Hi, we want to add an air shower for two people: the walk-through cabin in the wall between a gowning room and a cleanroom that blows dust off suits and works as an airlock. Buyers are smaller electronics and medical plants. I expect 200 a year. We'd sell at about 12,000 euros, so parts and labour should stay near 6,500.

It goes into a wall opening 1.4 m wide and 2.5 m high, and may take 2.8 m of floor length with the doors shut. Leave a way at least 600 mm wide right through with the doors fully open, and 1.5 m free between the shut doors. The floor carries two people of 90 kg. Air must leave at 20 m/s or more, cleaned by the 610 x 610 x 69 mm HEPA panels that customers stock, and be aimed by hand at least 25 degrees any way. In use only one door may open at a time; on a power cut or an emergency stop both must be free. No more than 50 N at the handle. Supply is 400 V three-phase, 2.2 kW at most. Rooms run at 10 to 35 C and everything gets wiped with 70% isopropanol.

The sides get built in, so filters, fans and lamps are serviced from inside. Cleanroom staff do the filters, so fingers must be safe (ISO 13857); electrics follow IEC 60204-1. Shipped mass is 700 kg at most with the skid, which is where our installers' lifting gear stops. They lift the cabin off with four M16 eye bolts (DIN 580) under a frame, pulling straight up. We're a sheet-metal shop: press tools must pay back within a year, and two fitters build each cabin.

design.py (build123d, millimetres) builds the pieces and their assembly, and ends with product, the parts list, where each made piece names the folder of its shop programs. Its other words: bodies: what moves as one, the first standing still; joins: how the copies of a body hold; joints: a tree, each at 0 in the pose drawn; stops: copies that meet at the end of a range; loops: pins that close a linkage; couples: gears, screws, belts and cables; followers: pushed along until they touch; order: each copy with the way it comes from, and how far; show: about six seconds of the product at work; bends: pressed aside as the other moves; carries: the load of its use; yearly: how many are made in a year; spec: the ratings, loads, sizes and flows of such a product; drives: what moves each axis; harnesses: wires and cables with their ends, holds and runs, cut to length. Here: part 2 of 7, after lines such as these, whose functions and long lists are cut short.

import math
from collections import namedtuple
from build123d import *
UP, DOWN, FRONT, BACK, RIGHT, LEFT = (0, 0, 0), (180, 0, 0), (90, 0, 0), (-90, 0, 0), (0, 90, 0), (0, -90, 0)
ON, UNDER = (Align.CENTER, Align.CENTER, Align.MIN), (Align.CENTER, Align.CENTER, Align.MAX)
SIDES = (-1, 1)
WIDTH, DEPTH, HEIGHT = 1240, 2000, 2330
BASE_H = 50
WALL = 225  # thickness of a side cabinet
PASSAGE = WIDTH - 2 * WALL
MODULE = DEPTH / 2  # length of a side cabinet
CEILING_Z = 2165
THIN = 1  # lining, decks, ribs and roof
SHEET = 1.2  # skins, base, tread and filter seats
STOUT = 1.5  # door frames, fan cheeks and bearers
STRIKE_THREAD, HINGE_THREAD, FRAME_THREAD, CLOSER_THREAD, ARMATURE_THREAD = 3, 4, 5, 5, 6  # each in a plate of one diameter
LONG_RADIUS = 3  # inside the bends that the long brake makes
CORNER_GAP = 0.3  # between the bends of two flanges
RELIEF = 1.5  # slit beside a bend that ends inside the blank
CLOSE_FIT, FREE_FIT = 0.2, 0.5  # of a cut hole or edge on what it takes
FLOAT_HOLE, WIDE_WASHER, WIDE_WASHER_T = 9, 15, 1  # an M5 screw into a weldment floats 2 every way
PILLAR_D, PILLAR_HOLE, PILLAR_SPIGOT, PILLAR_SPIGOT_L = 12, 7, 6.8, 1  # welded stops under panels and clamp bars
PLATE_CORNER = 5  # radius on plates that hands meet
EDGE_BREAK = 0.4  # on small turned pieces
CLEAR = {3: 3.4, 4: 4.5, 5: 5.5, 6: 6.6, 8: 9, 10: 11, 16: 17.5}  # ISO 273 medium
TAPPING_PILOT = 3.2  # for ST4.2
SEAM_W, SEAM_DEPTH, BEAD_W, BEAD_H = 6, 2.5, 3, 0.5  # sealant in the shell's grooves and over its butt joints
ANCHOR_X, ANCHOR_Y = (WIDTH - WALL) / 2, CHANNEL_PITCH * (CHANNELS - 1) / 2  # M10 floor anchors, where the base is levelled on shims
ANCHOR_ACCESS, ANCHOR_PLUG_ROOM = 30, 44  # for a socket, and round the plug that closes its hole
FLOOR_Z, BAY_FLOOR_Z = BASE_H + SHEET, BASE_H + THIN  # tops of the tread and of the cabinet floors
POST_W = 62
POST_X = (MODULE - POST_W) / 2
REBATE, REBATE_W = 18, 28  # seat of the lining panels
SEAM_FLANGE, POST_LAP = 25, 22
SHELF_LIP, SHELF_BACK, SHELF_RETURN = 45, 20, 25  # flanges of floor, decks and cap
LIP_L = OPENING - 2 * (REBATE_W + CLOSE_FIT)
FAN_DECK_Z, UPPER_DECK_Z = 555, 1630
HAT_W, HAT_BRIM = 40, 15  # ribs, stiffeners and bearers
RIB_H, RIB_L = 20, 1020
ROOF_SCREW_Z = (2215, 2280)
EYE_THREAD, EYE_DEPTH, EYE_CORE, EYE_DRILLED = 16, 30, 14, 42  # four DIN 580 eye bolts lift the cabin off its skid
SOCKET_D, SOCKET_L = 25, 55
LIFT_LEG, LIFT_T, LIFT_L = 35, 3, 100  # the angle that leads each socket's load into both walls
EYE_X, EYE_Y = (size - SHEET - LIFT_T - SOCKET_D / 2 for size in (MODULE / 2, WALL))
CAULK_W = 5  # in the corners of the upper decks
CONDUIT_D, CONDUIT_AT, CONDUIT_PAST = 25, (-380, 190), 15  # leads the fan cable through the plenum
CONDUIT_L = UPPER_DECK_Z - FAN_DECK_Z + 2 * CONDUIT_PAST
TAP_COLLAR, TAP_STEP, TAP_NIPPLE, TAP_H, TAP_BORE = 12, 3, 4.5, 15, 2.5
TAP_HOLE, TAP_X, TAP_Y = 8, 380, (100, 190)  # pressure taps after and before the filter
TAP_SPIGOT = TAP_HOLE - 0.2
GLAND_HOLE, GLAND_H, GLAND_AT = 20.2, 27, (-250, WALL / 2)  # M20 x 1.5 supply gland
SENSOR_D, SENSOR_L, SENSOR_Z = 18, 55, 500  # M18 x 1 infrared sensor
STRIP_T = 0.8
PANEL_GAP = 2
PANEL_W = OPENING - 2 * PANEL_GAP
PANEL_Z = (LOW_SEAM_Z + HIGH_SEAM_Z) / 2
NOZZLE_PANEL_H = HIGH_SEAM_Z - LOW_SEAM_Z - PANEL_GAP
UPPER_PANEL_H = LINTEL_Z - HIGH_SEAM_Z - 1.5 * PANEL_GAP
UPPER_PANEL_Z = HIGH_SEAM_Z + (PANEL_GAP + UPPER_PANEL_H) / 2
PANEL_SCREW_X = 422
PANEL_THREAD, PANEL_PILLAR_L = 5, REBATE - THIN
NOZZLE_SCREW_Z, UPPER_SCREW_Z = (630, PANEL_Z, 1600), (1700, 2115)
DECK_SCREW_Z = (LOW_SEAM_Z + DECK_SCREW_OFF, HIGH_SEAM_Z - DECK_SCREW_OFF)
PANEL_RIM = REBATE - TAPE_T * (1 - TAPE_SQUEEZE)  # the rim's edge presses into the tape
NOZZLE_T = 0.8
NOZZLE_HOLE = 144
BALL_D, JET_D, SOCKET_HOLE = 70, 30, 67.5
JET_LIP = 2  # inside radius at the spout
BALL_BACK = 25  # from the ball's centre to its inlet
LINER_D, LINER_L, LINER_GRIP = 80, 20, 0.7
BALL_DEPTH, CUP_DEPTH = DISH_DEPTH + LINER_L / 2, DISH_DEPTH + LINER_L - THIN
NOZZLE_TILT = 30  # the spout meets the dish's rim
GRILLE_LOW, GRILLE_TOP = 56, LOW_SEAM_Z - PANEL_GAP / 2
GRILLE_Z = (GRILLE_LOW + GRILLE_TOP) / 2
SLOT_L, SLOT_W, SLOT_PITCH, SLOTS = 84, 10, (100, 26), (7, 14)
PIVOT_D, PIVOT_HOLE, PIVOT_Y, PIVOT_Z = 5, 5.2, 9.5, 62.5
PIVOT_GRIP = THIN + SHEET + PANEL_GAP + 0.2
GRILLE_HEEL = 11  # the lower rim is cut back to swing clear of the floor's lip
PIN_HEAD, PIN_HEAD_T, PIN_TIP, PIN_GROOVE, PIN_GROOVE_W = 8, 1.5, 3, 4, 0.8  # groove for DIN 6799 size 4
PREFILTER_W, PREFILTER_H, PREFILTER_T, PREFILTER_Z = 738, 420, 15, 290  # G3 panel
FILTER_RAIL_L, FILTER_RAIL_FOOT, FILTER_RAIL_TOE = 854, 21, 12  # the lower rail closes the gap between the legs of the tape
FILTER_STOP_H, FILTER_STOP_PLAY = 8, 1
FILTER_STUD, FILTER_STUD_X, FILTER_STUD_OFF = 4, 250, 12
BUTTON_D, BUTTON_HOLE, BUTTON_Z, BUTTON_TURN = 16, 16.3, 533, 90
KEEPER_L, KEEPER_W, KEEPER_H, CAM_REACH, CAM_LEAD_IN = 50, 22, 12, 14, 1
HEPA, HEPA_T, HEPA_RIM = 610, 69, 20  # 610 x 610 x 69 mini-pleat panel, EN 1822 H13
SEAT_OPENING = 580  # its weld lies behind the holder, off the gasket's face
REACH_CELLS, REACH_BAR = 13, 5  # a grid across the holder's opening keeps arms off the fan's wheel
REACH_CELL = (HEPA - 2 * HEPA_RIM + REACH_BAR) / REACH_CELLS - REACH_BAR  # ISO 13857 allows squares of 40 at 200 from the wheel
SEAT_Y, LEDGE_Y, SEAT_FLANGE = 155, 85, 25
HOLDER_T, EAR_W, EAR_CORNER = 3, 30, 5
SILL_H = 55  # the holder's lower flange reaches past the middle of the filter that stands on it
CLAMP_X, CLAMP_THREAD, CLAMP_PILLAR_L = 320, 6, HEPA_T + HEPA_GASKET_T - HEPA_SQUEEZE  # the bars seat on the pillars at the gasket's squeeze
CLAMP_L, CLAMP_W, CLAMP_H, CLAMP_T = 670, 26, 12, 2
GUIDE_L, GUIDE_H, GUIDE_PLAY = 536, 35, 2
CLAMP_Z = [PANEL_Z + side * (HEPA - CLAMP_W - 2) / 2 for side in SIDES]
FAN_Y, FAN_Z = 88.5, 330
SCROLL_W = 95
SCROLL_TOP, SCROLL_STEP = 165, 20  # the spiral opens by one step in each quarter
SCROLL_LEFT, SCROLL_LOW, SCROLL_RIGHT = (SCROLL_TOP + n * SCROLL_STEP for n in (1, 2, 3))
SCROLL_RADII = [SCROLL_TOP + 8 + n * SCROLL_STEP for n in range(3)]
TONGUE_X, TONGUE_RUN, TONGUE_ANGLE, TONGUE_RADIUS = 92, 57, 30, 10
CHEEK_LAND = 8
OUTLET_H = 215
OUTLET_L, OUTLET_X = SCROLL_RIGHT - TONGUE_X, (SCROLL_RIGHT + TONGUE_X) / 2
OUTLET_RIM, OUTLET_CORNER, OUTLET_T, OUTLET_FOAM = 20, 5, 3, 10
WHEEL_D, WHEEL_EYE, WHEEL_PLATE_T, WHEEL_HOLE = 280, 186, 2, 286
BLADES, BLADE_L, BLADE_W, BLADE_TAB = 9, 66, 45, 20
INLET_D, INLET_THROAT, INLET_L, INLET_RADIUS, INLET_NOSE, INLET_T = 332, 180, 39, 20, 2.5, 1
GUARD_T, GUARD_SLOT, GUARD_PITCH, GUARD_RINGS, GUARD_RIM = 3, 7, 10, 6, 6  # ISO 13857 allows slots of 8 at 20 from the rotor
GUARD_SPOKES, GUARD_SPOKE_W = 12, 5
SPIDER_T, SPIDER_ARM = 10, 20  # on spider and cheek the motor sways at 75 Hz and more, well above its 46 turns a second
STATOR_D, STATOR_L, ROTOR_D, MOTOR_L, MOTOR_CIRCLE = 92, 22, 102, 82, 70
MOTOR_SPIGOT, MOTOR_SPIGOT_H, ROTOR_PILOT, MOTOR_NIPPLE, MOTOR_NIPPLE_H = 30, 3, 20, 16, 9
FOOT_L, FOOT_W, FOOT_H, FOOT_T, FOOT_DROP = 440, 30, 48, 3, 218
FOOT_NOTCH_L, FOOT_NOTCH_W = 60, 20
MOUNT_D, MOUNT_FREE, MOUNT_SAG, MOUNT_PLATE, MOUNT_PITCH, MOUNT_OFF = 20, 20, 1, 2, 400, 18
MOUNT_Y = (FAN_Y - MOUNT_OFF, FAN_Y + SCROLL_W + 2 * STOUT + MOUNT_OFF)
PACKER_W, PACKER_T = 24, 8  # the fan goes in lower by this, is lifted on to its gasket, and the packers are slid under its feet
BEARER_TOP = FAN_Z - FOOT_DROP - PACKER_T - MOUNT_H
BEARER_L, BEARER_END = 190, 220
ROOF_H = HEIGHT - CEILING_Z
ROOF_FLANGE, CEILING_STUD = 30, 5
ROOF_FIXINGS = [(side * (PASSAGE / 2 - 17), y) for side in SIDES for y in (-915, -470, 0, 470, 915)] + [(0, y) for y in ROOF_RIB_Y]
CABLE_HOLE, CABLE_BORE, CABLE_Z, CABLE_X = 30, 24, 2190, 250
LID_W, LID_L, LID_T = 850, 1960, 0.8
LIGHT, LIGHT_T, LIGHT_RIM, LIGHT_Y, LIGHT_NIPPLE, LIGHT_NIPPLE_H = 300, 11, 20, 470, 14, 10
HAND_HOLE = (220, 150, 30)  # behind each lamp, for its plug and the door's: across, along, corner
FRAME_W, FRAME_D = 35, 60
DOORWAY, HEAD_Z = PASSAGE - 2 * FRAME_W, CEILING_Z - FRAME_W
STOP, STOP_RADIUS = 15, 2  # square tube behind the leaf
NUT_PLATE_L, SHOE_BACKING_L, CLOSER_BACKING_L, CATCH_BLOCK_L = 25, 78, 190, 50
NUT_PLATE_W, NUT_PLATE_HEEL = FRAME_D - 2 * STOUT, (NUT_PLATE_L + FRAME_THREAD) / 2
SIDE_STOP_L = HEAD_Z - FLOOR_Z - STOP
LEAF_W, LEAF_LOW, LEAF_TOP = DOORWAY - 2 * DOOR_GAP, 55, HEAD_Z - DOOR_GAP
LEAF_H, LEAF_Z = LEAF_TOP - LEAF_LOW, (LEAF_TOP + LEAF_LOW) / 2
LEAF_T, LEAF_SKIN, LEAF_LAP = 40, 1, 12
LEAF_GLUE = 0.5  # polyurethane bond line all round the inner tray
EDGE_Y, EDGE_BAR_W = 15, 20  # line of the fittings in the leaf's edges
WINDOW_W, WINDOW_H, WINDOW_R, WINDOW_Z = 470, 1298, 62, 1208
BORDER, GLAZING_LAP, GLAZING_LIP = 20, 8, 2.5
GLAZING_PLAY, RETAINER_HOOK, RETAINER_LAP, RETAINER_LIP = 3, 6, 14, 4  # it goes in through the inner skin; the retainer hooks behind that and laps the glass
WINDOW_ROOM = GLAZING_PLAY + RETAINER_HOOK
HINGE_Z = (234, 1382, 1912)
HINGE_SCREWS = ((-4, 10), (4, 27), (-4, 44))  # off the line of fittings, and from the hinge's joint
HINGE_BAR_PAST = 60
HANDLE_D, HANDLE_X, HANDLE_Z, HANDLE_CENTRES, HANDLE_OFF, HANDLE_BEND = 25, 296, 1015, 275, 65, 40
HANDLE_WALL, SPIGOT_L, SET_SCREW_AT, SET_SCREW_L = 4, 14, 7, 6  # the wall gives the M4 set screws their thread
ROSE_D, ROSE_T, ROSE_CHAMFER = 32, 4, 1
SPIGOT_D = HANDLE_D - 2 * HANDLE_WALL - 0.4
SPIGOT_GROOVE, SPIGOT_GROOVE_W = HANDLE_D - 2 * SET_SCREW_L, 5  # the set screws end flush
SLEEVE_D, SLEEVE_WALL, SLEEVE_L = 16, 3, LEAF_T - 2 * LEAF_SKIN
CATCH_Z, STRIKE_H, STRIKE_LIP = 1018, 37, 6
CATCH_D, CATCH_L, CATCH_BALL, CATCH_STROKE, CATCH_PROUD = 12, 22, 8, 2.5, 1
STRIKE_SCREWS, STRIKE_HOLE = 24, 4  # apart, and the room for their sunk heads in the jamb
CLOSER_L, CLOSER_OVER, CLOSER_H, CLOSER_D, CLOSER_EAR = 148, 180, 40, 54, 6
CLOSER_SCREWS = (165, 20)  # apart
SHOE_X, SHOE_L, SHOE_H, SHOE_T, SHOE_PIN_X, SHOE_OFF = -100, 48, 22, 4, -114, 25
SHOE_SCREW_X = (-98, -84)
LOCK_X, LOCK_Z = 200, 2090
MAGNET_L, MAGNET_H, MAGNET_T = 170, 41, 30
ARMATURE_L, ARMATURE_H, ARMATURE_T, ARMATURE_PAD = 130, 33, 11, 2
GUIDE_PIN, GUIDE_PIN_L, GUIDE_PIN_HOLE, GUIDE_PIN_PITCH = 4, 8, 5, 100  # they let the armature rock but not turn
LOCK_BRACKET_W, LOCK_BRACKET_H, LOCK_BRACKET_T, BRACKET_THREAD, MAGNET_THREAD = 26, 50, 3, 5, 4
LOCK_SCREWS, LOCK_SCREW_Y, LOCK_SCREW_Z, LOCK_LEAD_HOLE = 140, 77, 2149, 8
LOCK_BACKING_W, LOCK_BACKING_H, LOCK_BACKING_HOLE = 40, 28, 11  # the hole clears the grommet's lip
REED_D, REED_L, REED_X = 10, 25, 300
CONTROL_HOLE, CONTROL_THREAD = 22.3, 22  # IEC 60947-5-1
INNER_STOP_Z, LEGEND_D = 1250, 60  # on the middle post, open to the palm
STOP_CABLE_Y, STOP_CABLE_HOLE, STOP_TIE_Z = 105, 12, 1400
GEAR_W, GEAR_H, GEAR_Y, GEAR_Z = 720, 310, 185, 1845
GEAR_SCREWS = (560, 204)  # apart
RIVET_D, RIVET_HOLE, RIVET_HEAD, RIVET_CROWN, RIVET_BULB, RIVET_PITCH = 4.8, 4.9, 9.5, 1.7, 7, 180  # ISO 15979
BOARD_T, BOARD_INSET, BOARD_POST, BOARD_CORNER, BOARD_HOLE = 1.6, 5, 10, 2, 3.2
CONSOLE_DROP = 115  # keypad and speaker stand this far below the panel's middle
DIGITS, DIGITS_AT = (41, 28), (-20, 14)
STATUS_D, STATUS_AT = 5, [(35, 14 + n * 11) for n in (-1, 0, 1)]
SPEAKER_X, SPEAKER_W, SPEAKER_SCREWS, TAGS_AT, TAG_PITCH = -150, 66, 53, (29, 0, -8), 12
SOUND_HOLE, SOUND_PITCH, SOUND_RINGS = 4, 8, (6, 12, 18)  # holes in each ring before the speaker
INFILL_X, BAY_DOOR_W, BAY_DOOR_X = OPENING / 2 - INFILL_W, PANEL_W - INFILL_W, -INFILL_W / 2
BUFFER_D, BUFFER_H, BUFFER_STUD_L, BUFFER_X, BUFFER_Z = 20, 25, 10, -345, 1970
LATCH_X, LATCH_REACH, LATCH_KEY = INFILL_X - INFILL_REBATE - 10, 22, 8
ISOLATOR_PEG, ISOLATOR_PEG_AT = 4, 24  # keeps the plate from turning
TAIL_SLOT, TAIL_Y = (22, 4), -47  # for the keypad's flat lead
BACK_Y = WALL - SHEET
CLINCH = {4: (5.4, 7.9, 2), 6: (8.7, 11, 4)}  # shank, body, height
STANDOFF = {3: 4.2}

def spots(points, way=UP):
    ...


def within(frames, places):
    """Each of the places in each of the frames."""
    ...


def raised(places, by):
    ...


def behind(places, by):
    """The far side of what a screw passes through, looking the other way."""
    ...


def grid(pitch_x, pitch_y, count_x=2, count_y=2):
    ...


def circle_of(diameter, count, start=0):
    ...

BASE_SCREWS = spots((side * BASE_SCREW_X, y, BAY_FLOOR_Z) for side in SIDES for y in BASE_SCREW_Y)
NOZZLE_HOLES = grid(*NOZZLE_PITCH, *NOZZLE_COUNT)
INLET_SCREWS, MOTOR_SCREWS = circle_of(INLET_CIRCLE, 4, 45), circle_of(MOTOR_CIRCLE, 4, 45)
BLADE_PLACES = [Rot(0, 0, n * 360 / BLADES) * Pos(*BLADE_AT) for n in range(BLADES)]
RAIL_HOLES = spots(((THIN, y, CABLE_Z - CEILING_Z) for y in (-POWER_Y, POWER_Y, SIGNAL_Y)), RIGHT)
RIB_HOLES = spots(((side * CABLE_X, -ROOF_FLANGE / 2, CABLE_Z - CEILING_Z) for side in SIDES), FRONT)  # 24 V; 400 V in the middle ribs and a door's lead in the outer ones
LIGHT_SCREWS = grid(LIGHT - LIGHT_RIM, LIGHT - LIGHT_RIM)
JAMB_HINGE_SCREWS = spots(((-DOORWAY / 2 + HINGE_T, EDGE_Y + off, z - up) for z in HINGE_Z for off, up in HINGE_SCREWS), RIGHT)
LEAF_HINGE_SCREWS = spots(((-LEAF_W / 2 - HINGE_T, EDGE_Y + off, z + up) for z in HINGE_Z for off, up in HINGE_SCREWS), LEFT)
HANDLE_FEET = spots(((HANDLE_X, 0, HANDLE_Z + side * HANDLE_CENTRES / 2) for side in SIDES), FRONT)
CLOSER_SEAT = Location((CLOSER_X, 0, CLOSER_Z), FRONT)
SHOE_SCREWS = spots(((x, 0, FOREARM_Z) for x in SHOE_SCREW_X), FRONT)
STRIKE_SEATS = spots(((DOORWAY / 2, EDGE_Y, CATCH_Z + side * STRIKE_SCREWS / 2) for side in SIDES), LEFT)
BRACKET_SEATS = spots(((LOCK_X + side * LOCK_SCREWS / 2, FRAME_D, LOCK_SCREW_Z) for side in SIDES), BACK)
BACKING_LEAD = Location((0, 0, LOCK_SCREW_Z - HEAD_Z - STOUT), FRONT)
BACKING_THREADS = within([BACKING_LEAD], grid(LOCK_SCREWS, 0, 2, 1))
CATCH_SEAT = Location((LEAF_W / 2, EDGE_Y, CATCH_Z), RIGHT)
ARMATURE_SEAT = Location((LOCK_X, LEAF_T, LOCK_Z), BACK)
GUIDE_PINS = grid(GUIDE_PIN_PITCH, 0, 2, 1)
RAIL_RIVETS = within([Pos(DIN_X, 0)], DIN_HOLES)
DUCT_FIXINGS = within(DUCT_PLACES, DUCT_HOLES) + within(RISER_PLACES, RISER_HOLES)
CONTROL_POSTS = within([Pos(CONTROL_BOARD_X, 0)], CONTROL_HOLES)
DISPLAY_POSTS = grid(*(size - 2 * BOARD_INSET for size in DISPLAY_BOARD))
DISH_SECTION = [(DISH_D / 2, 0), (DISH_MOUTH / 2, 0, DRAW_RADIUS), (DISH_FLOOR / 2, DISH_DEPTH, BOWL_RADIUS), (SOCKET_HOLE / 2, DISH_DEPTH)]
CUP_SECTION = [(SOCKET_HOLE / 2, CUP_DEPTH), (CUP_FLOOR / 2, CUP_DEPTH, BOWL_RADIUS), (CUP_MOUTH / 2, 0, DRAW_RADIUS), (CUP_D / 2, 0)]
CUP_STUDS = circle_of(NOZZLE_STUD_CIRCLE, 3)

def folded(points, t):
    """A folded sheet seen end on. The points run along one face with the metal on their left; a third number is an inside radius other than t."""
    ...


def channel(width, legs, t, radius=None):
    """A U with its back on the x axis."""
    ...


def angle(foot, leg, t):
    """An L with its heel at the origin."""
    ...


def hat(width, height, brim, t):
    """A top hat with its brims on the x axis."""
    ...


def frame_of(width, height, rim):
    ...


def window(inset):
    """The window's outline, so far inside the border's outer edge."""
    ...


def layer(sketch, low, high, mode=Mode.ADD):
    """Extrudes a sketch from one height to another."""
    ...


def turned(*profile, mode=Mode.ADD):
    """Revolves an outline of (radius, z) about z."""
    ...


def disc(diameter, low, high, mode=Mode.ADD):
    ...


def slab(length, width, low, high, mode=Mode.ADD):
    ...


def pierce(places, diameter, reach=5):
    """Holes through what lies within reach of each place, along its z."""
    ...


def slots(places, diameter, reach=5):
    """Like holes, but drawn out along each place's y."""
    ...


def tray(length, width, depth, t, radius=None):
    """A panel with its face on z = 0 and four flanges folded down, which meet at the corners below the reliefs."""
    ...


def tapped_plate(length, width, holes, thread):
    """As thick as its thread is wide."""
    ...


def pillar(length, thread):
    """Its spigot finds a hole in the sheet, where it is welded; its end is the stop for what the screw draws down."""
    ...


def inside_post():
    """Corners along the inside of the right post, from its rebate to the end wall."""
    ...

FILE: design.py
def shelf():
    """A plate that fills the cabinet's plan, with a lip flush with the rebate and two flanges on the side sheets."""
    end, back = MODULE / 2 - SHEET, WALL - SHEET
    lip, bend = LIP_L / 2, LONG_RADIUS
    with BuildPart(mode=Mode.PRIVATE) as plate:
        with BuildSketch() as plan:
            Polygon((0, REBATE + bend), (lip, REBATE + bend), (lip, REBATE + SHEET), *inside_post(), (end, back - bend), (0, back - bend), align=None)
            fillet(plan.vertices().group_by(Axis.Y)[0], LONG_RADIUS)
            with Locations((lip + RELIEF / 2, REBATE)):
                Rectangle(RELIEF, 2 * (bend + THIN), mode=Mode.SUBTRACT)
            with Locations((0, WALL)):  # slot for the seam flanges
                Rectangle(2 * (SHEET + CLOSE_FIT), 2 * (SEAM_FLANGE + CLOSE_FIT), mode=Mode.SUBTRACT)
        extrude(amount=THIN)
        extrude(Plane.YZ * Pos(REBATE, 0) * angle(2 * bend, SHELF_LIP, THIN), lip, dir=(1, 0, 0))
        extrude(Plane.YZ.offset(SHEET + bend) * folded([(back - 2 * bend, 0), (back, 0), (back, SHELF_BACK)], THIN), end - SHEET - 2 * bend, dir=(1, 0, 0))
        mirror(about=Plane.YZ)
    return plate.part


def make_cabinet_floor():
    """Its slots let the cabinet stand back while door frames and roof go in, and be drawn up to them."""
    with BuildPart() as floor:
        add(shelf())
        slots(raised(BASE_SCREWS, -BAY_FLOOR_Z), CLEAR[6])
        pierce([(side * (ANCHOR_Y - MODULE / 2), WALL / 2) for side in SIDES], ANCHOR_PLUG_ROOM)
    return floor.part


def make_fan_deck():
    """Its lip is folded back, to hold the nozzle panel's lower edge against the plenum's pressure."""
    with BuildPart() as deck:
        add(shelf())
        slab(MODULE, WALL, SHELF_LIP - 2 * THIN, SHELF_LIP, Mode.SUBTRACT)
        extrude(Plane.YZ * folded([(REBATE + SHELF_RETURN, SHELF_LIP), (REBATE, SHELF_LIP), (REBATE, SHELF_LIP / 2)], THIN), LIP_L / 2, both=True)
        pierce([Location((0, REBATE, DECK_SCREW_Z[0] - FAN_DECK_Z), FRONT)], PILLAR_HOLE)
        with Locations((OUTLET_X, FAN_Y + STOUT + SCROLL_W / 2)):
            slab(OUTLET_L, SCROLL_W, 0, THIN, Mode.SUBTRACT)
        pierce([CONDUIT_AT], CONDUIT_D + CLOSE_FIT)
    return deck.part


def make_upper_deck():
    with BuildPart() as deck:
        add(shelf())
        pierce([Location((0, REBATE, DECK_SCREW_Z[1] - UPPER_DECK_Z), FRONT)], PILLAR_HOLE)
        pierce([CONDUIT_AT], CONDUIT_D + CLOSE_FIT)
    return deck.part


def make_gauge_deck():
    """The upper deck of the cabinet whose filter the gauge watches."""
    with BuildPart() as deck:
        add(make_upper_deck())
        pierce([(TAP_X, y) for y in TAP_Y], TAP_HOLE)
        pierce([(-POST_X, STOP_CABLE_Y)], STOP_CABLE_HOLE)
    return deck.part


def cap_plate(end):
    """With the hole for an eye bolt at that end."""
    with BuildPart() as cap:
        mirror(shelf(), Plane.XY)
        pierce([(end * EYE_X, EYE_Y)], CLEAR[EYE_THREAD])
    return cap.part


def make_cabinet_cap():
    return cap_plate(-1)


def make_control_cap():
    return cap_plate(1)


def make_gland_cap():
    with BuildPart() as cap:
        add(make_control_cap())
        pierce([GLAND_AT], GLAND_HOLE)
    return cap.part


def make_panel_standoff():
    return pillar(PANEL_PILLAR_L, PANEL_THREAD)


def make_lifting_angle():
    with BuildPart() as bracket:
        layer(angle(LIFT_LEG, LIFT_LEG, LIFT_T), -LIFT_L, 0)
    return bracket.part


def make_lifting_socket():
    """Blind, so that the cabinet stays shut without its eye bolt."""
    with BuildPart() as socket:
        disc(SOCKET_D, -SOCKET_L, 0)
        disc(EYE_THREAD, -EYE_DEPTH, 0, Mode.SUBTRACT)
        turned((0, 0), (EYE_CORE / 2, 0), (EYE_CORE / 2, 0.3 * EYE_CORE - EYE_DRILLED), (0, -EYE_DRILLED), mode=Mode.SUBTRACT)
    return socket.part


def make_wall_web():
    """Backs the end wall where the closer's body meets it at the door's full swing"""
    corners = inside_post()
    with BuildPart() as web:
        with BuildSketch() as plan:
            Polygon(*corners[1:], (corners[-1][0], BACK_Y), (corners[0][0], BACK_Y), align=None)
            fillet([corner for end in (0, -1) for corner in plan.vertices().group_by(Axis.Y)[end]], LONG_RADIUS)
        extrude(amount=SHEET / 2, both=True)
    return web.part


def make_rib():
    """Stiffens a side sheet or a nozzle panel against the plenum's pressure."""
    with BuildPart() as rib:
        layer(hat(HAT_W, RIB_H, HAT_BRIM, THIN), -RIB_L / 2, RIB_L / 2)
    return rib.part


def make_hepa_seat():
    """Divides the plenum; the holder stands on its ledge, and is welded tight round its opening."""
    low, ledge, rear = FAN_DECK_Z + THIN, PANEL_Z - HEPA / 2 - HOLDER_T - SHEET, SEAT_Y + SHEET
    with BuildPart() as seat:
        steps = [(LEDGE_Y - SEAT_FLANGE, low), (LEDGE_Y, low), (LEDGE_Y, ledge), (rear, ledge), (rear, UPPER_DECK_Z), (rear - SEAT_FLANGE, UPPER_DECK_Z)]
        extrude(Plane.YZ * folded(steps, SHEET), MODULE / 2 - SHEET, both=True)
        with Locations(Location((0, SEAT_Y, PANEL_Z), BACK)):
            slab(SEAT_OPENING, SEAT_OPENING, 0, SHEET, Mode.SUBTRACT)
    return seat.part


def make_filter_holder():
    """The face that the gasket presses on. Four flanges keep it flat and centre the filter; the upper and the lower one run on along the ears that carry the clamp pillars."""
    heel, sill = HEPA / 2 + GUIDE_PLAY + HOLDER_T, HEPA / 2 + HOLDER_T
    flat = 2 * (sill - 2 * HOLDER_T)
    with BuildPart() as holder:
        with BuildSketch() as plate:
            Rectangle(flat, flat)
            with GridLocations(0, flat - EAR_W, 1, 2):
                Rectangle(CLAMP_L, EAR_W)
            fillet([corner for end in (0, -1) for corner in plate.vertices().group_by(Axis.X)[end].sort_by(Axis.Y)[1:-1]], EAR_CORNER)
            with GridLocations(REACH_CELL + REACH_BAR, REACH_CELL + REACH_BAR, REACH_CELLS, REACH_CELLS):
                Rectangle(REACH_CELL, REACH_CELL, mode=Mode.SUBTRACT)
        extrude(amount=HOLDER_T)
        for turn, reach, height, length in ((0, sill, SILL_H, CLAMP_L), (90, heel, GUIDE_H, GUIDE_L), (180, heel, GUIDE_H, CLAMP_L), (270, heel, GUIDE_H, GUIDE_L)):
            extrude(Plane.YZ.rotated((0, 0, turn)) * Pos(-reach, 0) * angle(HEPA_RIM, height, HOLDER_T), length / 2, both=True)
        pierce([(side * CLAMP_X, z - PANEL_Z) for side in SIDES for z in CLAMP_Z], PILLAR_HOLE)
    return holder.part


def make_clamp_pillar():
    return pillar(CLAMP_PILLAR_L, CLAMP_THREAD)


def make_clamp_bar():
    with BuildPart() as bar:
        extrude(Plane.YZ * channel(CLAMP_W, CLAMP_H, CLAMP_T), CLAMP_L / 2, both=True)
        pierce(grid(2 * CLAMP_X, 0, 2, 1), FLOAT_HOLE)
    return bar.part


def make_fan_bearer():
    height = BEARER_TOP - BAY_FLOOR_Z
    with BuildPart() as bearer:
        extrude(Plane.XZ.offset(-BEARER_END) * hat(HAT_W, height, HAT_BRIM, STOUT), BEARER_L, dir=(0, -1, 0))
        pierce([(0, y, height) for y in MOUNT_Y], CLINCH[6][0])
    return bearer.part


def make_keeper():
    """Hangs under the fan deck; the turn button's cam rides up on the pad behind it and draws the grille into the tape."""
    with BuildPart() as keeper:
        extrude(Plane.YZ * folded([(KEEPER_W, 0), (0, 0), (0, -KEEPER_H)], STOUT), KEEPER_L / 2, both=True)
    return keeper.part


def make_conduit():
    with BuildPart() as tube:
        disc(CONDUIT_D, 0, CONDUIT_L)
        disc(CONDUIT_D - 2 * SHEET, 0, CONDUIT_L, Mode.SUBTRACT)
    return tube.part


def make_pressure_tap():
    """A nipple for 4 mm hose, welded into the upper deck."""
    with BuildPart() as tap:
        disc(TAP_SPIGOT, -TAP_STEP, 0)
        disc(TAP_COLLAR, 0, TAP_STEP)
        disc(TAP_NIPPLE, TAP_STEP, TAP_H)
        chamfer(tap.edges().sort_by(Axis.Z)[-1], EDGE_BREAK)
        disc(TAP_BORE, -TAP_STEP, TAP_H, Mode.SUBTRACT)
    return tap.part


def make_joint_strip():
    with BuildPart() as strip:
        Box(POST_W - 1, CEILING_Z - FLOOR_Z - PANEL_GAP, STRIP_T, align=(Align.CENTER, Align.MIN, Align.MIN))
    return strip.part


def make_sensor_strip():
    with BuildPart() as strip:
        add(make_joint_strip())
        pierce([(0, SENSOR_Z - FLOOR_Z)], SENSOR_D + FREE_FIT)
        pierce([(0, INNER_STOP_Z - FLOOR_Z)], CONTROL_HOLE)
    return strip.part


def make_seam_sealant():
    """White silicone, struck flush in the grooves between folded edges and laid as a flat bead round the door frames and the roof's lid."""
    fold = LONG_RADIUS + SHEET
    with BuildPart() as sealant:
        with BuildSketch(Plane.XY.offset(BASE_H)):
            RectangleRounded(WIDTH, DEPTH, fold)
            offset(amount=-SEAM_DEPTH, mode=Mode.SUBTRACT)
        extrude(amount=-SEAM_W / 2)
        with BuildPart(mode=Mode.SUBTRACT) as base:
            slab(WIDTH, DEPTH, 0, BASE_H)
            fillet(base.edges().group_by(Axis.Z)[-1], fold)
        with BuildSketch(Plane.XY.offset(BASE_H)):
            with GridLocations(WIDTH - SEAM_DEPTH, MODULE / 2, 2, 3):
                Rectangle(SEAM_DEPTH, SEAM_W)
            with GridLocations(0, MODULE / 2, 1, 4):
                RectangleRounded(WIDTH, MODULE / 2, fold, mode=Mode.SUBTRACT)
        extrude(amount=HEIGHT - BASE_H)
        with BuildSketch(*(Plane.XZ.offset(side * (DEPTH + BEAD_H) / 2) for side in SIDES)):
            with Locations(*[(side * PASSAGE / 2, HEIGHT) for side in SIDES]):
                Rectangle(BEAD_W, HEIGHT - BASE_H + SEAM_W / 2, align=(Align.CENTER, Align.MAX))
            with Locations((0, CEILING_Z)):
                Rectangle(PASSAGE, BEAD_W)
        extrude(amount=BEAD_H / 2, both=True)
        with BuildSketch(Plane.XY.offset(HEIGHT)):
            RectangleRounded(LID_W + 2 * BEAD_W, LID_L + 2 * BEAD_W, PLATE_CORNER + BEAD_W)
            with GridLocations(PASSAGE, 0, 2, 1):
                Rectangle(BEAD_W, DEPTH + 2 * BEAD_H)
            RectangleRounded(LID_W, LID_L, PLATE_CORNER, mode=Mode.SUBTRACT)
        extrude(amount=LID_T)
    return sealant.part


def make_ceiling_sealant():
    with BuildPart() as sealant:
        layer(frame_of(PASSAGE, DEPTH - 2 * FRAME_D, BEAD_W), -BEAD_H, 0)
    return sealant.part


def make_deck_sealant():
    """Shuts the plenum before the filter: along the upper deck's ends, over its flanges and round the seam, filling all four corners."""
    end, seam = MODULE / 2 - SHEET, WALL - SEAM_FLANGE
    walls = [(end, SEAT_Y), (end, BACK_Y), (SHEET, BACK_Y), (SHEET, seam), (0, seam)]
    toe = [(0, seam - CAULK_W), (SHEET + CAULK_W, seam - CAULK_W), (SHEET + CAULK_W, BACK_Y - CAULK_W), (end - CAULK_W, BACK_Y - CAULK_W), (end - CAULK_W, SEAT_Y)]
    with BuildPart() as sealant:
        with BuildSketch() as bead:
            Polygon(*walls, *toe, align=None)
            fillet(bead.vertices().group_by(Axis.Y)[-1], LONG_RADIUS)
        extrude(amount=SHELF_BACK + BEAD_W)
        with Locations((0, BACK_Y - CAULK_W - WALL / 2)):
            slab(MODULE, WALL, THIN + BEAD_W, SHELF_LIP, Mode.SUBTRACT)
        with Locations((MODULE / 4, WALL / 2)):
            slab(end - SHEET - 2 * CAULK_W, WALL, 0, SHELF_BACK, Mode.SUBTRACT)
        mirror(about=Plane.YZ)
        add(shelf(), mode=Mode.SUBTRACT)
    return sealant.part


# ======== Lining: each panel has its face on z = 0 and y up


def make_nozzle_panel():
    with BuildPart() as panel:
        add(tray(PANEL_W, NOZZLE_PANEL_H, PANEL_RIM, THIN))
        pierce(NOZZLE_HOLES, NOZZLE_HOLE)
        pierce([(side * PANEL_SCREW_X, z - PANEL_Z) for side in SIDES for z in NOZZLE_SCREW_Z], FLOAT_HOLE)
        pierce([(0, z - PANEL_Z) for z in DECK_SCREW_Z], FLOAT_HOLE)
    return panel.part


def make_panel_stiffener():
    return make_rib()


def make_upper_panel():
    with BuildPart() as panel:
        add(tray(PANEL_W, UPPER_PANEL_H, PANEL_RIM, THIN))
        pierce([(side * PANEL_SCREW_X, z - UPPER_PANEL_Z) for side in SIDES for z in UPPER_SCREW_Z], FLOAT_HOLE)
    return panel.part


def make_operating_panel():
    """The door of the switchgear bay."""
    with BuildPart() as panel:
        add(Pos(BAY_DOOR_X, 0) * tray(BAY_DOOR_W, UPPER_PANEL_H, PANEL_RIM, THIN))
        pierce([(LATCH_X, 0)], BUTTON_HOLE)
        pierce([(BUFFER_X, BUFFER_Z - UPPER_PANEL_Z)], CLEAR[6])
        with Locations((0, GEAR_Z - UPPER_PANEL_Z)):
            pierce([(RAIL_X["Q1"], 0)], CONTROL_HOLE)
            pierce([(RAIL_X["Q1"], ISOLATOR_PEG_AT)], ISOLATOR_PEG + CLOSE_FIT)
        with Locations((0, -CONSOLE_DROP)):
            with Locations(DIGITS_AT):
                slab(DIGITS[0] + 1, DIGITS[1] + 1, -THIN, 0, Mode.SUBTRACT)
            with Locations((0, TAIL_Y)):
                slab(*TAIL_SLOT, -THIN, 0, Mode.SUBTRACT)
            pierce(STATUS_AT, STATUS_D + FREE_FIT)
            pierce(DISPLAY_POSTS, STANDOFF[3])
            with Locations((SPEAKER_X, 0)):
                pierce(grid(SPEAKER_SCREWS, SPEAKER_SCREWS), CLEAR[3])
                pierce([Pos(0, 0), *(hole for ring, count in enumerate(SOUND_RINGS, 1) for hole in circle_of(2 * SOUND_PITCH * ring, count))], SOUND_HOLE)
    return panel.part


def make_grille():
    with BuildPart() as grille:
        add(tray(PANEL_W, GRILLE_TOP - GRILLE_LOW, PANEL_RIM, THIN))
        with Locations((0, GRILLE_LOW - GRILLE_Z)):
            slab(PANEL_W, 4 * THIN, -PANEL_RIM, -GRILLE_HEEL, Mode.SUBTRACT)
        with BuildSketch():
            with Locations((0, PREFILTER_Z - GRILLE_Z)):
                with GridLocations(*SLOT_PITCH, *SLOTS):
                    SlotOverall(SLOT_L, SLOT_W)
        extrude(amount=-THIN, mode=Mode.SUBTRACT)
        pierce(within([Pos(0, PREFILTER_Z - GRILLE_Z)], grid(2 * FILTER_STUD_X, PREFILTER_H + 2 * FILTER_STUD_OFF)), FILTER_STUD)
        pierce([(0, BUTTON_Z - GRILLE_Z)], BUTTON_HOLE)
        pierce([Location((0, PIVOT_Z - GRILLE_Z, -PIVOT_Y), RIGHT)], PIVOT_HOLE, PANEL_W)
    return grille.part


def make_prefilter_rail():
    """A Z whose web lies on the filter's edge and whose toe presses it to the grille; the toe's ends are folded down as side stops."""
    top, over = PREFILTER_T + THIN, PREFILTER_W + 2 * (FILTER_STOP_PLAY + THIN)
    toe = over - 2 * (2 * THIN + CORNER_GAP)
    with BuildPart() as rail:
        extrude(Plane.YZ * angle(FILTER_RAIL_FOOT, top, THIN), FILTER_RAIL_L / 2, both=True)
        slab(toe + 2 * RELIEF, 2 * THIN, PREFILTER_T - THIN - RELIEF, top, Mode.SUBTRACT)
        extrude(Plane.YZ * folded([(-FILTER_RAIL_TOE, PREFILTER_T), (0, PREFILTER_T), (0, PREFILTER_T / 2)], THIN), toe / 2, both=True)
        extrude(Plane((0, -FILTER_RAIL_TOE, top), (1, 0, 0), (0, 1, 0)) * channel(over, FILTER_STOP_H, THIN), FILTER_RAIL_TOE - THIN - 2 * RELIEF)
        pierce([(side * FILTER_STUD_X, FILTER_STUD_OFF) for side in SIDES], CLEAR[4])
    return rail.part


def make_grille_pin():
    groove = (-PIVOT_GRIP - PIN_GROOVE_W, -PIVOT_GRIP)
    with BuildPart() as pin:
        disc(PIN_HEAD, 0, PIN_HEAD_T)
        disc(PIVOT_D, groove[1], 0)
        disc(PIN_GROOVE, *groove)
        disc(PIVOT_D, -PIVOT_GRIP - PIN_TIP, groove[0])
        chamfer(pin.edges().sort_by(Axis.Z)[0], EDGE_BREAK)
    return pin.part


# ======== Nozzle


def make_nozzle_dish():
    with BuildPart() as dish:
        revolve(Plane.XZ * folded(DISH_SECTION, NOZZLE_T), Axis.Z)
    return dish.part


def make_nozzle_cup():
    """Bears on the back of the panel and closes the ball's socket."""
    with BuildPart() as cup:
        revolve(Plane.XZ * folded(CUP_SECTION, NOZZLE_T), Axis.Z)
        pierce(raised(CUP_STUDS, CUP_DEPTH), CLEAR[4])
    return cup.part


def ball_form(skin):
    """The ball's mandrel, grown by a skin: a sphere about the origin that narrows to a spout toward -z."""
    rim = Vector(SOCKET_HOLE / 2, -LINER_L / 2 - NOZZLE_T).rotate(Axis.Z, -NOZZLE_TILT)  # where the dish stops the spout
    tip, spout, root = NOZZLE_T - skin - BALL_DEPTH, JET_D / 2 + JET_LIP + skin, -BALL_DEPTH / 2
    taper = (rim.X - JET_D / 2 - JET_LIP - NOZZLE_T) / (rim.Y + BALL_DEPTH)
    with BuildSketch(mode=Mode.PRIVATE) as form:
        Circle(BALL_D / 2 - NOZZLE_T + skin)
        Polygon((0, tip), *((spout + taper * (z + BALL_DEPTH), z) for z in (tip, root)), (0, root), align=None)
        Rectangle(BALL_D, 2 * BALL_D, align=(Align.MIN, Align.CENTER), mode=Mode.INTERSECT)
        fillet(form.vertices().sort_by_distance((spout, tip, 0))[0], JET_LIP + skin)
    return form.sketch


def make_nozzle_ball():
    inlet = math.sqrt(BALL_D**2 / 4 - BALL_BACK**2)
    with BuildPart() as ball:
        revolve(Plane.XZ * ball_form(NOZZLE_T), Axis.Z)
        revolve(Plane.XZ * ball_form(0), Axis.Z, mode=Mode.SUBTRACT)
        turned((0, 0), (2 * inlet, 2 * BALL_BACK), (0, 2 * BALL_BACK), mode=Mode.SUBTRACT)
        pierce([(0, 0, -BALL_DEPTH)], JET_D)
    return ball.part


def make_nozzle_liner():
    """Seats the ball toward the passage and grips its equator: it seals the socket and holds the aim."""
    with BuildPart() as liner:
        Cylinder(LINER_D / 2, LINER_L)
        Sphere(BALL_D / 2 - LINER_GRIP, arc_size2=0, align=None, mode=Mode.SUBTRACT)
        disc(BALL_D - 2 * LINER_GRIP, 0, LINER_L, Mode.SUBTRACT)
    return liner.part


# ======== Fan


def make_scroll_wrapper():
    tongue_y = SCROLL_TOP - TONGUE_RUN * math.tan(math.radians(TONGUE_ANGLE))
    spiral = [
        (SCROLL_RIGHT, OUTLET_H),
        (SCROLL_RIGHT, -SCROLL_LOW, SCROLL_RADII[2]),
        (-SCROLL_LEFT, -SCROLL_LOW, SCROLL_RADII[1]),
        (-SCROLL_LEFT, SCROLL_TOP, SCROLL_RADII[0]),
        (TONGUE_X - TONGUE_RUN, SCROLL_TOP, SCROLL_RADII[0] - SCROLL_STEP),
        (TONGUE_X, tongue_y, TONGUE_RADIUS),
        (TONGUE_X, OUTLET_H),
    ]
    with BuildPart() as wrapper:
        layer(folded(spiral, SHEET), -SCROLL_W, 0)
    return wrapper.part


def make_rear_cheek():
    left, low, right, top = (size + CHEEK_LAND for size in (SCROLL_LEFT, SCROLL_LOW, SCROLL_RIGHT, SCROLL_TOP))
    neck, quarters = TONGUE_X - CHEEK_LAND, [(-left, top), (-left, -low), (right, -low)]
    with BuildPart() as cheek:
        with BuildSketch() as outline:
            Polygon((right, OUTLET_H), (neck, OUTLET_H), (neck, top), *quarters, align=None)
            for corner, radius in zip([(neck, top), *quarters], [0, *SCROLL_RADII]):
                fillet(outline.vertices().sort_by_distance((*corner, 0))[0], radius + CHEEK_LAND)
        extrude(amount=STOUT)
    return cheek.part


def make_front_cheek():
    with BuildPart() as cheek:
        add(make_rear_cheek())
        pierce([(0, 0)], WHEEL_HOLE)
        pierce(INLET_SCREWS, CLINCH[6][0])
    return cheek.part


def outlet_frame(t):
    with BuildPart() as frame:
        layer(frame_of(OUTLET_L + 2 * OUTLET_RIM, SCROLL_W + 2 * OUTLET_RIM, OUTLET_RIM), 0, t)
        fillet(frame.edges().filter_by(Axis.Z).sort_by_distance((0, 0, 0))[-4:], OUTLET_CORNER)
    return frame.part


def make_outlet_flange():
    return outlet_frame(OUTLET_T)


def make_outlet_gasket():
    """Soft EPDM sealing foam, 5 kPa at the 30% by which the deck squeezes it."""
    return outlet_frame(OUTLET_FOAM)


def make_fan_foot():
    with BuildPart() as foot:
        extrude(Plane.YZ * angle(FOOT_W, FOOT_H, FOOT_T), FOOT_L / 2, both=True)
        pierce([(side * MOUNT_PITCH / 2, MOUNT_OFF) for side in SIDES], CLEAR[6])
        with Locations((0, FOOT_W)):  # clears the seam flanges
            slab(FOOT_NOTCH_L, 2 * FOOT_NOTCH_W, 0, FOOT_T, Mode.SUBTRACT)
    return foot.part


def make_fan_packer():
    pitch = MOUNT_Y[1] - MOUNT_Y[0]
    with BuildPart() as packer:
        with BuildSketch():
            SlotCenterToCenter(pitch, PACKER_W, rotation=90)
        extrude(amount=PACKER_T)
        pierce(grid(0, pitch, 1, 2), CLEAR[6], PACKER_T)
    return packer.part


def make_inlet_ring():
    """A bell mouth that reaches into the wheel's eye: a spun cup whose floor is cut out."""
    throat = INLET_THROAT / 2
    with BuildPart() as ring:
        revolve(Plane.XZ * folded([(INLET_D / 2, 0), (throat, 0, INLET_RADIUS), (throat, INLET_L, INLET_NOSE), (0, INLET_L)], INLET_T), Axis.Z)
        disc(INLET_THROAT - 2 * INLET_T, 0, INLET_L, Mode.SUBTRACT)
        pierce(INLET_SCREWS, CLEAR[6])
    return ring.part


def spider(hub):
    """A hub with four arms that reach the screws round the inlet."""
    with BuildSketch(mode=Mode.PRIVATE) as sketch:
        Circle(hub / 2)
        for turn in (45, 135):
            SlotOverall(INLET_D, SPIDER_ARM, rotation=turn)
        with Locations(*INLET_SCREWS):
            Circle(CLEAR[6] / 2, mode=Mode.SUBTRACT)
    return sketch.sketch


def make_inlet_guard():
    """Rings of square section on close spokes; its rim lies on the inlet ring all round."""
    first = STATOR_D / 2 + GUARD_RIM
    with BuildPart() as guard:
        layer(spider(2 * (first + GUARD_RINGS * GUARD_PITCH + GUARD_RIM)), 0, GUARD_T)
        with BuildSketch():
            for ring in reversed(range(GUARD_RINGS)):
                Circle(first + ring * GUARD_PITCH + GUARD_SLOT)
                Circle(first + ring * GUARD_PITCH, mode=Mode.SUBTRACT)
            with PolarLocations(INLET_D / 4, GUARD_SPOKES, 45):
                Rectangle(INLET_D / 2, GUARD_SPOKE_W, mode=Mode.SUBTRACT)
            Circle(STATOR_D / 2 + 1)
        extrude(amount=GUARD_T, mode=Mode.SUBTRACT)
    return guard.part


def make_motor_spider():
    with BuildPart() as bracket:
        layer(spider(STATOR_D), 0, SPIDER_T)
        pierce(MOTOR_SCREWS, CLEAR[5], SPIDER_T)
        pierce([(0, 0)], MOTOR_SPIGOT + FREE_FIT, SPIDER_T)
    return bracket.part


def wheel_disc(bore, t):
    """A side of the wheel, slotted for the blades' tabs."""
    with BuildPart(mode=Mode.PRIVATE) as side:
        disc(WHEEL_D, 0, t)
        pierce([(0, 0)], bore)
        with Locations(*BLADE_PLACES):
            slab(STOUT + CLOSE_FIT, BLADE_TAB + CLOSE_FIT, 0, t, Mode.SUBTRACT)
    return side.part


def make_wheel_plate():
    with BuildPart() as plate:
        add(wheel_disc(ROTOR_PILOT, WHEEL_PLATE_T))
        pierce(MOTOR_SCREWS, CLEAR[5])
    return plate.part


def make_wheel_shroud():
    return wheel_disc(WHEEL_EYE, STOUT)


def make_fan_blade():
    with BuildPart() as blade:
        Box(BLADE_W, BLADE_L, STOUT)
        Box(BLADE_W + 2 * STOUT, BLADE_TAB, STOUT)
    return blade.part


# ======== Roof


def make_roof_header():
    with BuildPart() as header:
        add(Location((0, 0, ROOF_H / 2), FRONT) * tray(PASSAGE, ROOF_H, POST_W, THIN))
        slots(spots(((0, POST_W / 2, z - CEILING_Z) for z in ROOF_SCREW_Z), RIGHT), CLEAR[6], PASSAGE)
        pierce([(CABLE_X, POST_W / 2)], CABLE_HOLE)
    return header.part


def roof_channel():
    return folded([(ROOF_FLANGE, ROOF_H), (0, ROOF_H, LONG_RADIUS), (0, 0, LONG_RADIUS), (ROOF_FLANGE, 0)], THIN)


def make_roof_rail():
    with BuildPart() as rail:
        extrude(Plane.XZ * roof_channel(), DEPTH / 2 - POST_W, both=True)
        slots(spots(((0, side * POST_W / 2, z - CEILING_Z) for side in SIDES for z in ROOF_SCREW_Z), RIGHT), CLEAR[6])
        pierce(RAIL_HOLES, CABLE_HOLE)
        for z, hole in ((0, CLEAR[5]), (ROOF_H, TAPPING_PILOT)):
            pierce([(x + PASSAGE / 2, y, z) for x, y in ROOF_FIXINGS if x < 0], hole)
    return rail.part


def make_roof_rib():
    with BuildPart() as rib:
        extrude(Plane.YZ * Pos(-ROOF_FLANGE / 2, 0) * roof_channel(), PASSAGE / 2 - THIN, both=True)
        with Locations(*[(side * PASSAGE / 2, 0, z) for side in SIDES for z in (0, ROOF_H)]):  # only the web enters the rails
            Box(2 * ROOF_FLANGE, 2 * ROOF_FLANGE, 2 * (LONG_RADIUS + 2 * THIN), mode=Mode.SUBTRACT)
        pierce(RIB_HOLES, CABLE_HOLE)
        pierce([(0, 0)], CLEAR[5])
        pierce([(0, 0, ROOF_H)], TAPPING_PILOT)
    return rib.part


def make_ceiling():
    with BuildPart() as ceiling:
        Box(PASSAGE - 2, DEPTH - 2 * FRAME_D - 1, THIN, align=ON)
        pierce(ROOF_FIXINGS, CEILING_STUD)
        with GridLocations(0, 2 * LIGHT_Y, 1, 2):
            pierce(LIGHT_SCREWS, CLINCH[4][0])
        with BuildSketch():
            with GridLocations(0, 2 * LIGHT_Y, 1, 2):
                RectangleRounded(*HAND_HOLE)
        extrude(amount=THIN, mode=Mode.SUBTRACT)
    return ceiling.part


def make_roof_lid():
    with BuildPart() as lid:
        with BuildSketch():
            RectangleRounded(LID_W, LID_L, PLATE_CORNER)
        extrude(amount=LID_T)
        pierce(ROOF_FIXINGS, CLEAR[4])
    return lid.part


# ======== Door frame


def jamb(side):
    """A channel that opens toward the cabinet on that side."""
    with BuildPart(mode=Mode.PRIVATE) as post:
        layer(Location((side * DOORWAY / 2, FRAME_D / 2, 0), (0, 0, -90 * side)) * channel(FRAME_D, FRAME_W, STOUT, LONG_RADIUS), FLOOR_Z, CEILING_Z)
    return post.part


def make_hinge_jamb():
    with BuildPart() as post:
        add(jamb(-1))
        pierce(JAMB_HINGE_SCREWS, CLEAR[4])
    return post.part


def make_strike_jamb():
    with BuildPart() as post:
        add(jamb(1))
        pierce(STRIKE_SEATS, STRIKE_HOLE)
    return post.part


def make_frame_head():
    with BuildPart() as head:
        extrude(Plane.YZ * Pos(FRAME_D / 2, HEAD_Z) * channel(FRAME_D, FRAME_W, STOUT, LONG_RADIUS), DOORWAY / 2, both=True)
        pierce(SHOE_SCREWS, CLEAR[5])
        pierce(BRACKET_SEATS, CLEAR[5])
        pierce([Location((LOCK_X, FRAME_D, LOCK_SCREW_Z), BACK)], LOCK_LEAD_HOLE)
        pierce([(REED_X, EDGE_Y, HEAD_Z)], REED_D + CLOSE_FIT)
    return head.part

def stop_tube(length):
    with BuildPart() as tube:
        with BuildSketch():
            RectangleRounded(STOP, STOP, STOP_RADIUS)
            RectangleRounded(STOP - 2 * SHEET, STOP - 2 * SHEET, STOP_RADIUS - SHEET, mode=Mode.SUBTRACT)
        extrude(amount=length / 2, both=True)
    return tube.part


def make_side_stop():
    return stop_tube(SIDE_STOP_L)


def make_head_stop():
    return stop_tube(DOORWAY)


def make_frame_nut_plate():
    """A length of angle iron: one leg takes the frame's screw, the other braces the jamb's flanges."""
    with BuildPart() as plate:
        with Locations((-NUT_PLATE_HEEL, 0)):
            for length, height in ((NUT_PLATE_L, FRAME_THREAD), (FRAME_THREAD, NUT_PLATE_L)):
                Box(length, NUT_PLATE_W, height, align=(Align.MIN, Align.CENTER, Align.MIN))
        pierce([(0, 0)], FRAME_THREAD, FRAME_THREAD)
    return plate.part


def make_hinge_bar():
    """Backs all three hinge flags, in the jamb and in the leaf."""
    middle = (HINGE_Z[0] + HINGE_Z[-1]) / 2 + HINGE_SCREWS[1][1]
    holes = [(z + up - middle, off) for z in HINGE_Z for off, up in HINGE_SCREWS]
    return tapped_plate(HINGE_Z[-1] - HINGE_Z[0] + 2 * HINGE_BAR_PAST, EDGE_BAR_W, holes, HINGE_THREAD)


def make_strike_backing():
    return tapped_plate(STRIKE_H, EDGE_BAR_W, grid(STRIKE_SCREWS, 0, 2, 1), STRIKE_THREAD)


def make_shoe_backing():
    return tapped_plate(SHOE_BACKING_L, SHOE_H, [(x - SHOE_X, 0) for x in SHOE_SCREW_X], CLOSER_THREAD)


def make_lock_backing():
    """Nests in the corner of the frame's head, and leads the lock's pull past its thin flange into the stop tube."""
    with BuildPart() as backing:
        extrude(Plane.YZ * angle(LOCK_BACKING_W, LOCK_BACKING_H, BRACKET_THREAD), MAGNET_L / 2, both=True)
        pierce(BACKING_THREADS, BRACKET_THREAD)
        pierce([BACKING_LEAD], LOCK_BACKING_HOLE)
    return backing.part


def make_lock_bracket():
    low = LOCK_Z + MAGNET_H / 2
    with BuildPart() as bracket:
        extrude(Plane.YZ * angle(LOCK_BRACKET_W, LOCK_BRACKET_H, LOCK_BRACKET_T), MAGNET_L / 2, both=True)
        for place, thread in ((Location((0, 0, LOCK_SCREW_Z - low), BACK), BRACKET_THREAD), (Pos(0, LOCK_SCREW_Y - FRAME_D), MAGNET_THREAD)):
            pierce(within([place], grid(LOCK_SCREWS, 0, 2, 1)), CLEAR[thread])
            pierce([place], LOCK_LEAD_HOLE)
    return bracket.part


# ======== Door leaf


def make_outer_door_skin():
    with BuildPart() as skin:
        add(Location((0, 0, LEAF_Z), FRONT) * tray(LEAF_W, LEAF_H, LEAF_T, LEAF_SKIN, LONG_RADIUS))
        extrude(Plane.XZ * Pos(0, WINDOW_Z) * window(GLAZING_LAP), LEAF_T, both=True, mode=Mode.SUBTRACT)
        pierce(LEAF_HINGE_SCREWS, CLEAR[4])
        pierce(HANDLE_FEET, CLEAR[8])
        pierce(within([CLOSER_SEAT], grid(*CLOSER_SCREWS)), CLEAR[5])
        pierce([CATCH_SEAT], CATCH_D + FREE_FIT)
        pierce([(REED_X, EDGE_Y, LEAF_TOP)], REED_D + CLOSE_FIT)
    return skin.part


def make_inner_door_skin():
    less = 2 * (LEAF_SKIN + LEAF_GLUE)
    with BuildPart() as skin:
        add(Location((0, LEAF_T, LEAF_Z), BACK) * tray(LEAF_W - less, LEAF_H - less, LEAF_LAP, LEAF_SKIN, LONG_RADIUS))
        extrude(Plane.XZ * Pos(0, WINDOW_Z) * window(-GLAZING_PLAY), LEAF_T, both=True, mode=Mode.SUBTRACT)
        pierce(behind(HANDLE_FEET, LEAF_T), CLEAR[8])
        pierce([ARMATURE_SEAT, *within([ARMATURE_SEAT], GUIDE_PINS)], CLEAR[6])
    return skin.part


def make_window_liner():
    """Half of the band that lines the core's opening and carries the glass."""
    x, y, corner = (size + WINDOW_ROOM for size in (WINDOW_W / 2, WINDOW_H / 2, WINDOW_R))
    with BuildPart() as liner:
        layer(folded([(0, y), (x, y, corner), (x, -y, corner), (0, -y)], LEAF_SKIN), LEAF_SKIN - LEAF_T, -LEAF_SKIN)
    return liner.part


def make_closer_backing():
    return tapped_plate(CLOSER_BACKING_L, CLOSER_H, grid(*CLOSER_SCREWS), CLOSER_THREAD)


def make_armature_backing():
    with BuildPart() as plate:
        add(tapped_plate(ARMATURE_L, ARMATURE_H, [(0, 0)], ARMATURE_THREAD))
        pierce(GUIDE_PINS, GUIDE_PIN_HOLE, ARMATURE_THREAD)
    return plate.part


def make_catch_block():
    return tapped_plate(CATCH_BLOCK_L, EDGE_BAR_W, [(0, 0)], CATCH_D)


def make_outer_handle():
    """A tube with its two ends on z = 0, apart along y."""
    half, rise = HANDLE_CENTRES / 2, HANDLE_OFF - ROSE_T
    with BuildPart() as handle:
        with BuildLine(Plane.YZ):
            FilletPolyline((-half, 0), (-half, rise), (half, rise), (half, 0), radius=HANDLE_BEND)
        with BuildSketch(Plane((0, -half, 0))):
            Circle(HANDLE_D / 2)
            Circle(HANDLE_D / 2 - HANDLE_WALL, mode=Mode.SUBTRACT)
        sweep()
    return handle.part


def make_inner_handle():
    with BuildPart() as handle:
        add(make_outer_handle())
        pierce(spots(((-HANDLE_D / 2, side * HANDLE_CENTRES / 2, SET_SCREW_AT) for side in SIDES), LEFT), 4)  # M4 set screws
    return handle.part


def handle_base():
    with BuildPart(mode=Mode.PRIVATE) as base:
        disc(ROSE_D, 0, ROSE_T)
        chamfer(base.edges().sort_by(Axis.Z)[-1], ROSE_CHAMFER)
        disc(SPIGOT_D, ROSE_T, ROSE_T + SPIGOT_L)
        chamfer(base.edges().sort_by(Axis.Z)[-1], ROSE_CHAMFER)
    return base.part


def make_outer_handle_base():
    with BuildPart() as base:
        add(handle_base())
        disc(8, 0, ROSE_T + SPIGOT_L, Mode.SUBTRACT)  # M8
    return base.part


def make_inner_handle_base():
    low, high = (ROSE_T + SET_SCREW_AT + side * SPIGOT_GROOVE_W / 2 for side in SIDES)
    with BuildPart() as base:
        add(handle_base())
        disc(CLEAR[8], 0, ROSE_T + SPIGOT_L, Mode.SUBTRACT)
        turned((SPIGOT_GROOVE / 2, low), (HANDLE_D / 2, low), (HANDLE_D / 2, high), (SPIGOT_GROOVE / 2, high), mode=Mode.SUBTRACT)
    return base.part


def make_handle_sleeve():
    """Keeps the handle bolts from crushing the leaf."""
    with BuildPart() as sleeve:
        disc(SLEEVE_D, 0, SLEEVE_L)
        disc(SLEEVE_D - 2 * SLEEVE_WALL, 0, SLEEVE_L, Mode.SUBTRACT)
    return sleeve.part


# ======== Gear plate and boards


def make_gear_bracket():
    """Holds the gear plate clear of the seam flanges; its crown lies on z = 0."""
    stand = WALL - SHEET - GEAR_Y - STOUT
    with BuildPart() as bracket:
        extrude(Plane.XZ * Pos(0, -stand) * hat(HAT_W, stand, HAT_BRIM, SHEET), GEAR_H / 2, both=True)
        pierce(grid(0, GEAR_SCREWS[1], 1, 2), CLINCH[6][0])
    return bracket.part


def make_gear_plate():
    with BuildPart() as plate:
        with BuildSketch():
            RectangleRounded(GEAR_W, GEAR_H, PLATE_CORNER)
        extrude(amount=-STOUT)
        pierce(grid(*GEAR_SCREWS), FLOAT_HOLE)
        pierce(RAIL_RIVETS, RIVET_HOLE)
        pierce(DUCT_FIXINGS, TAPPING_PILOT)
        pierce(CONTROL_POSTS, STANDOFF[3])
    return plate.part


def bare_board(length, width, holes):
    with BuildPart() as board:
        with BuildSketch():
            RectangleRounded(length, width, BOARD_CORNER)
        extrude(amount=BOARD_T)
        pierce(holes, BOARD_HOLE)
    return board.part
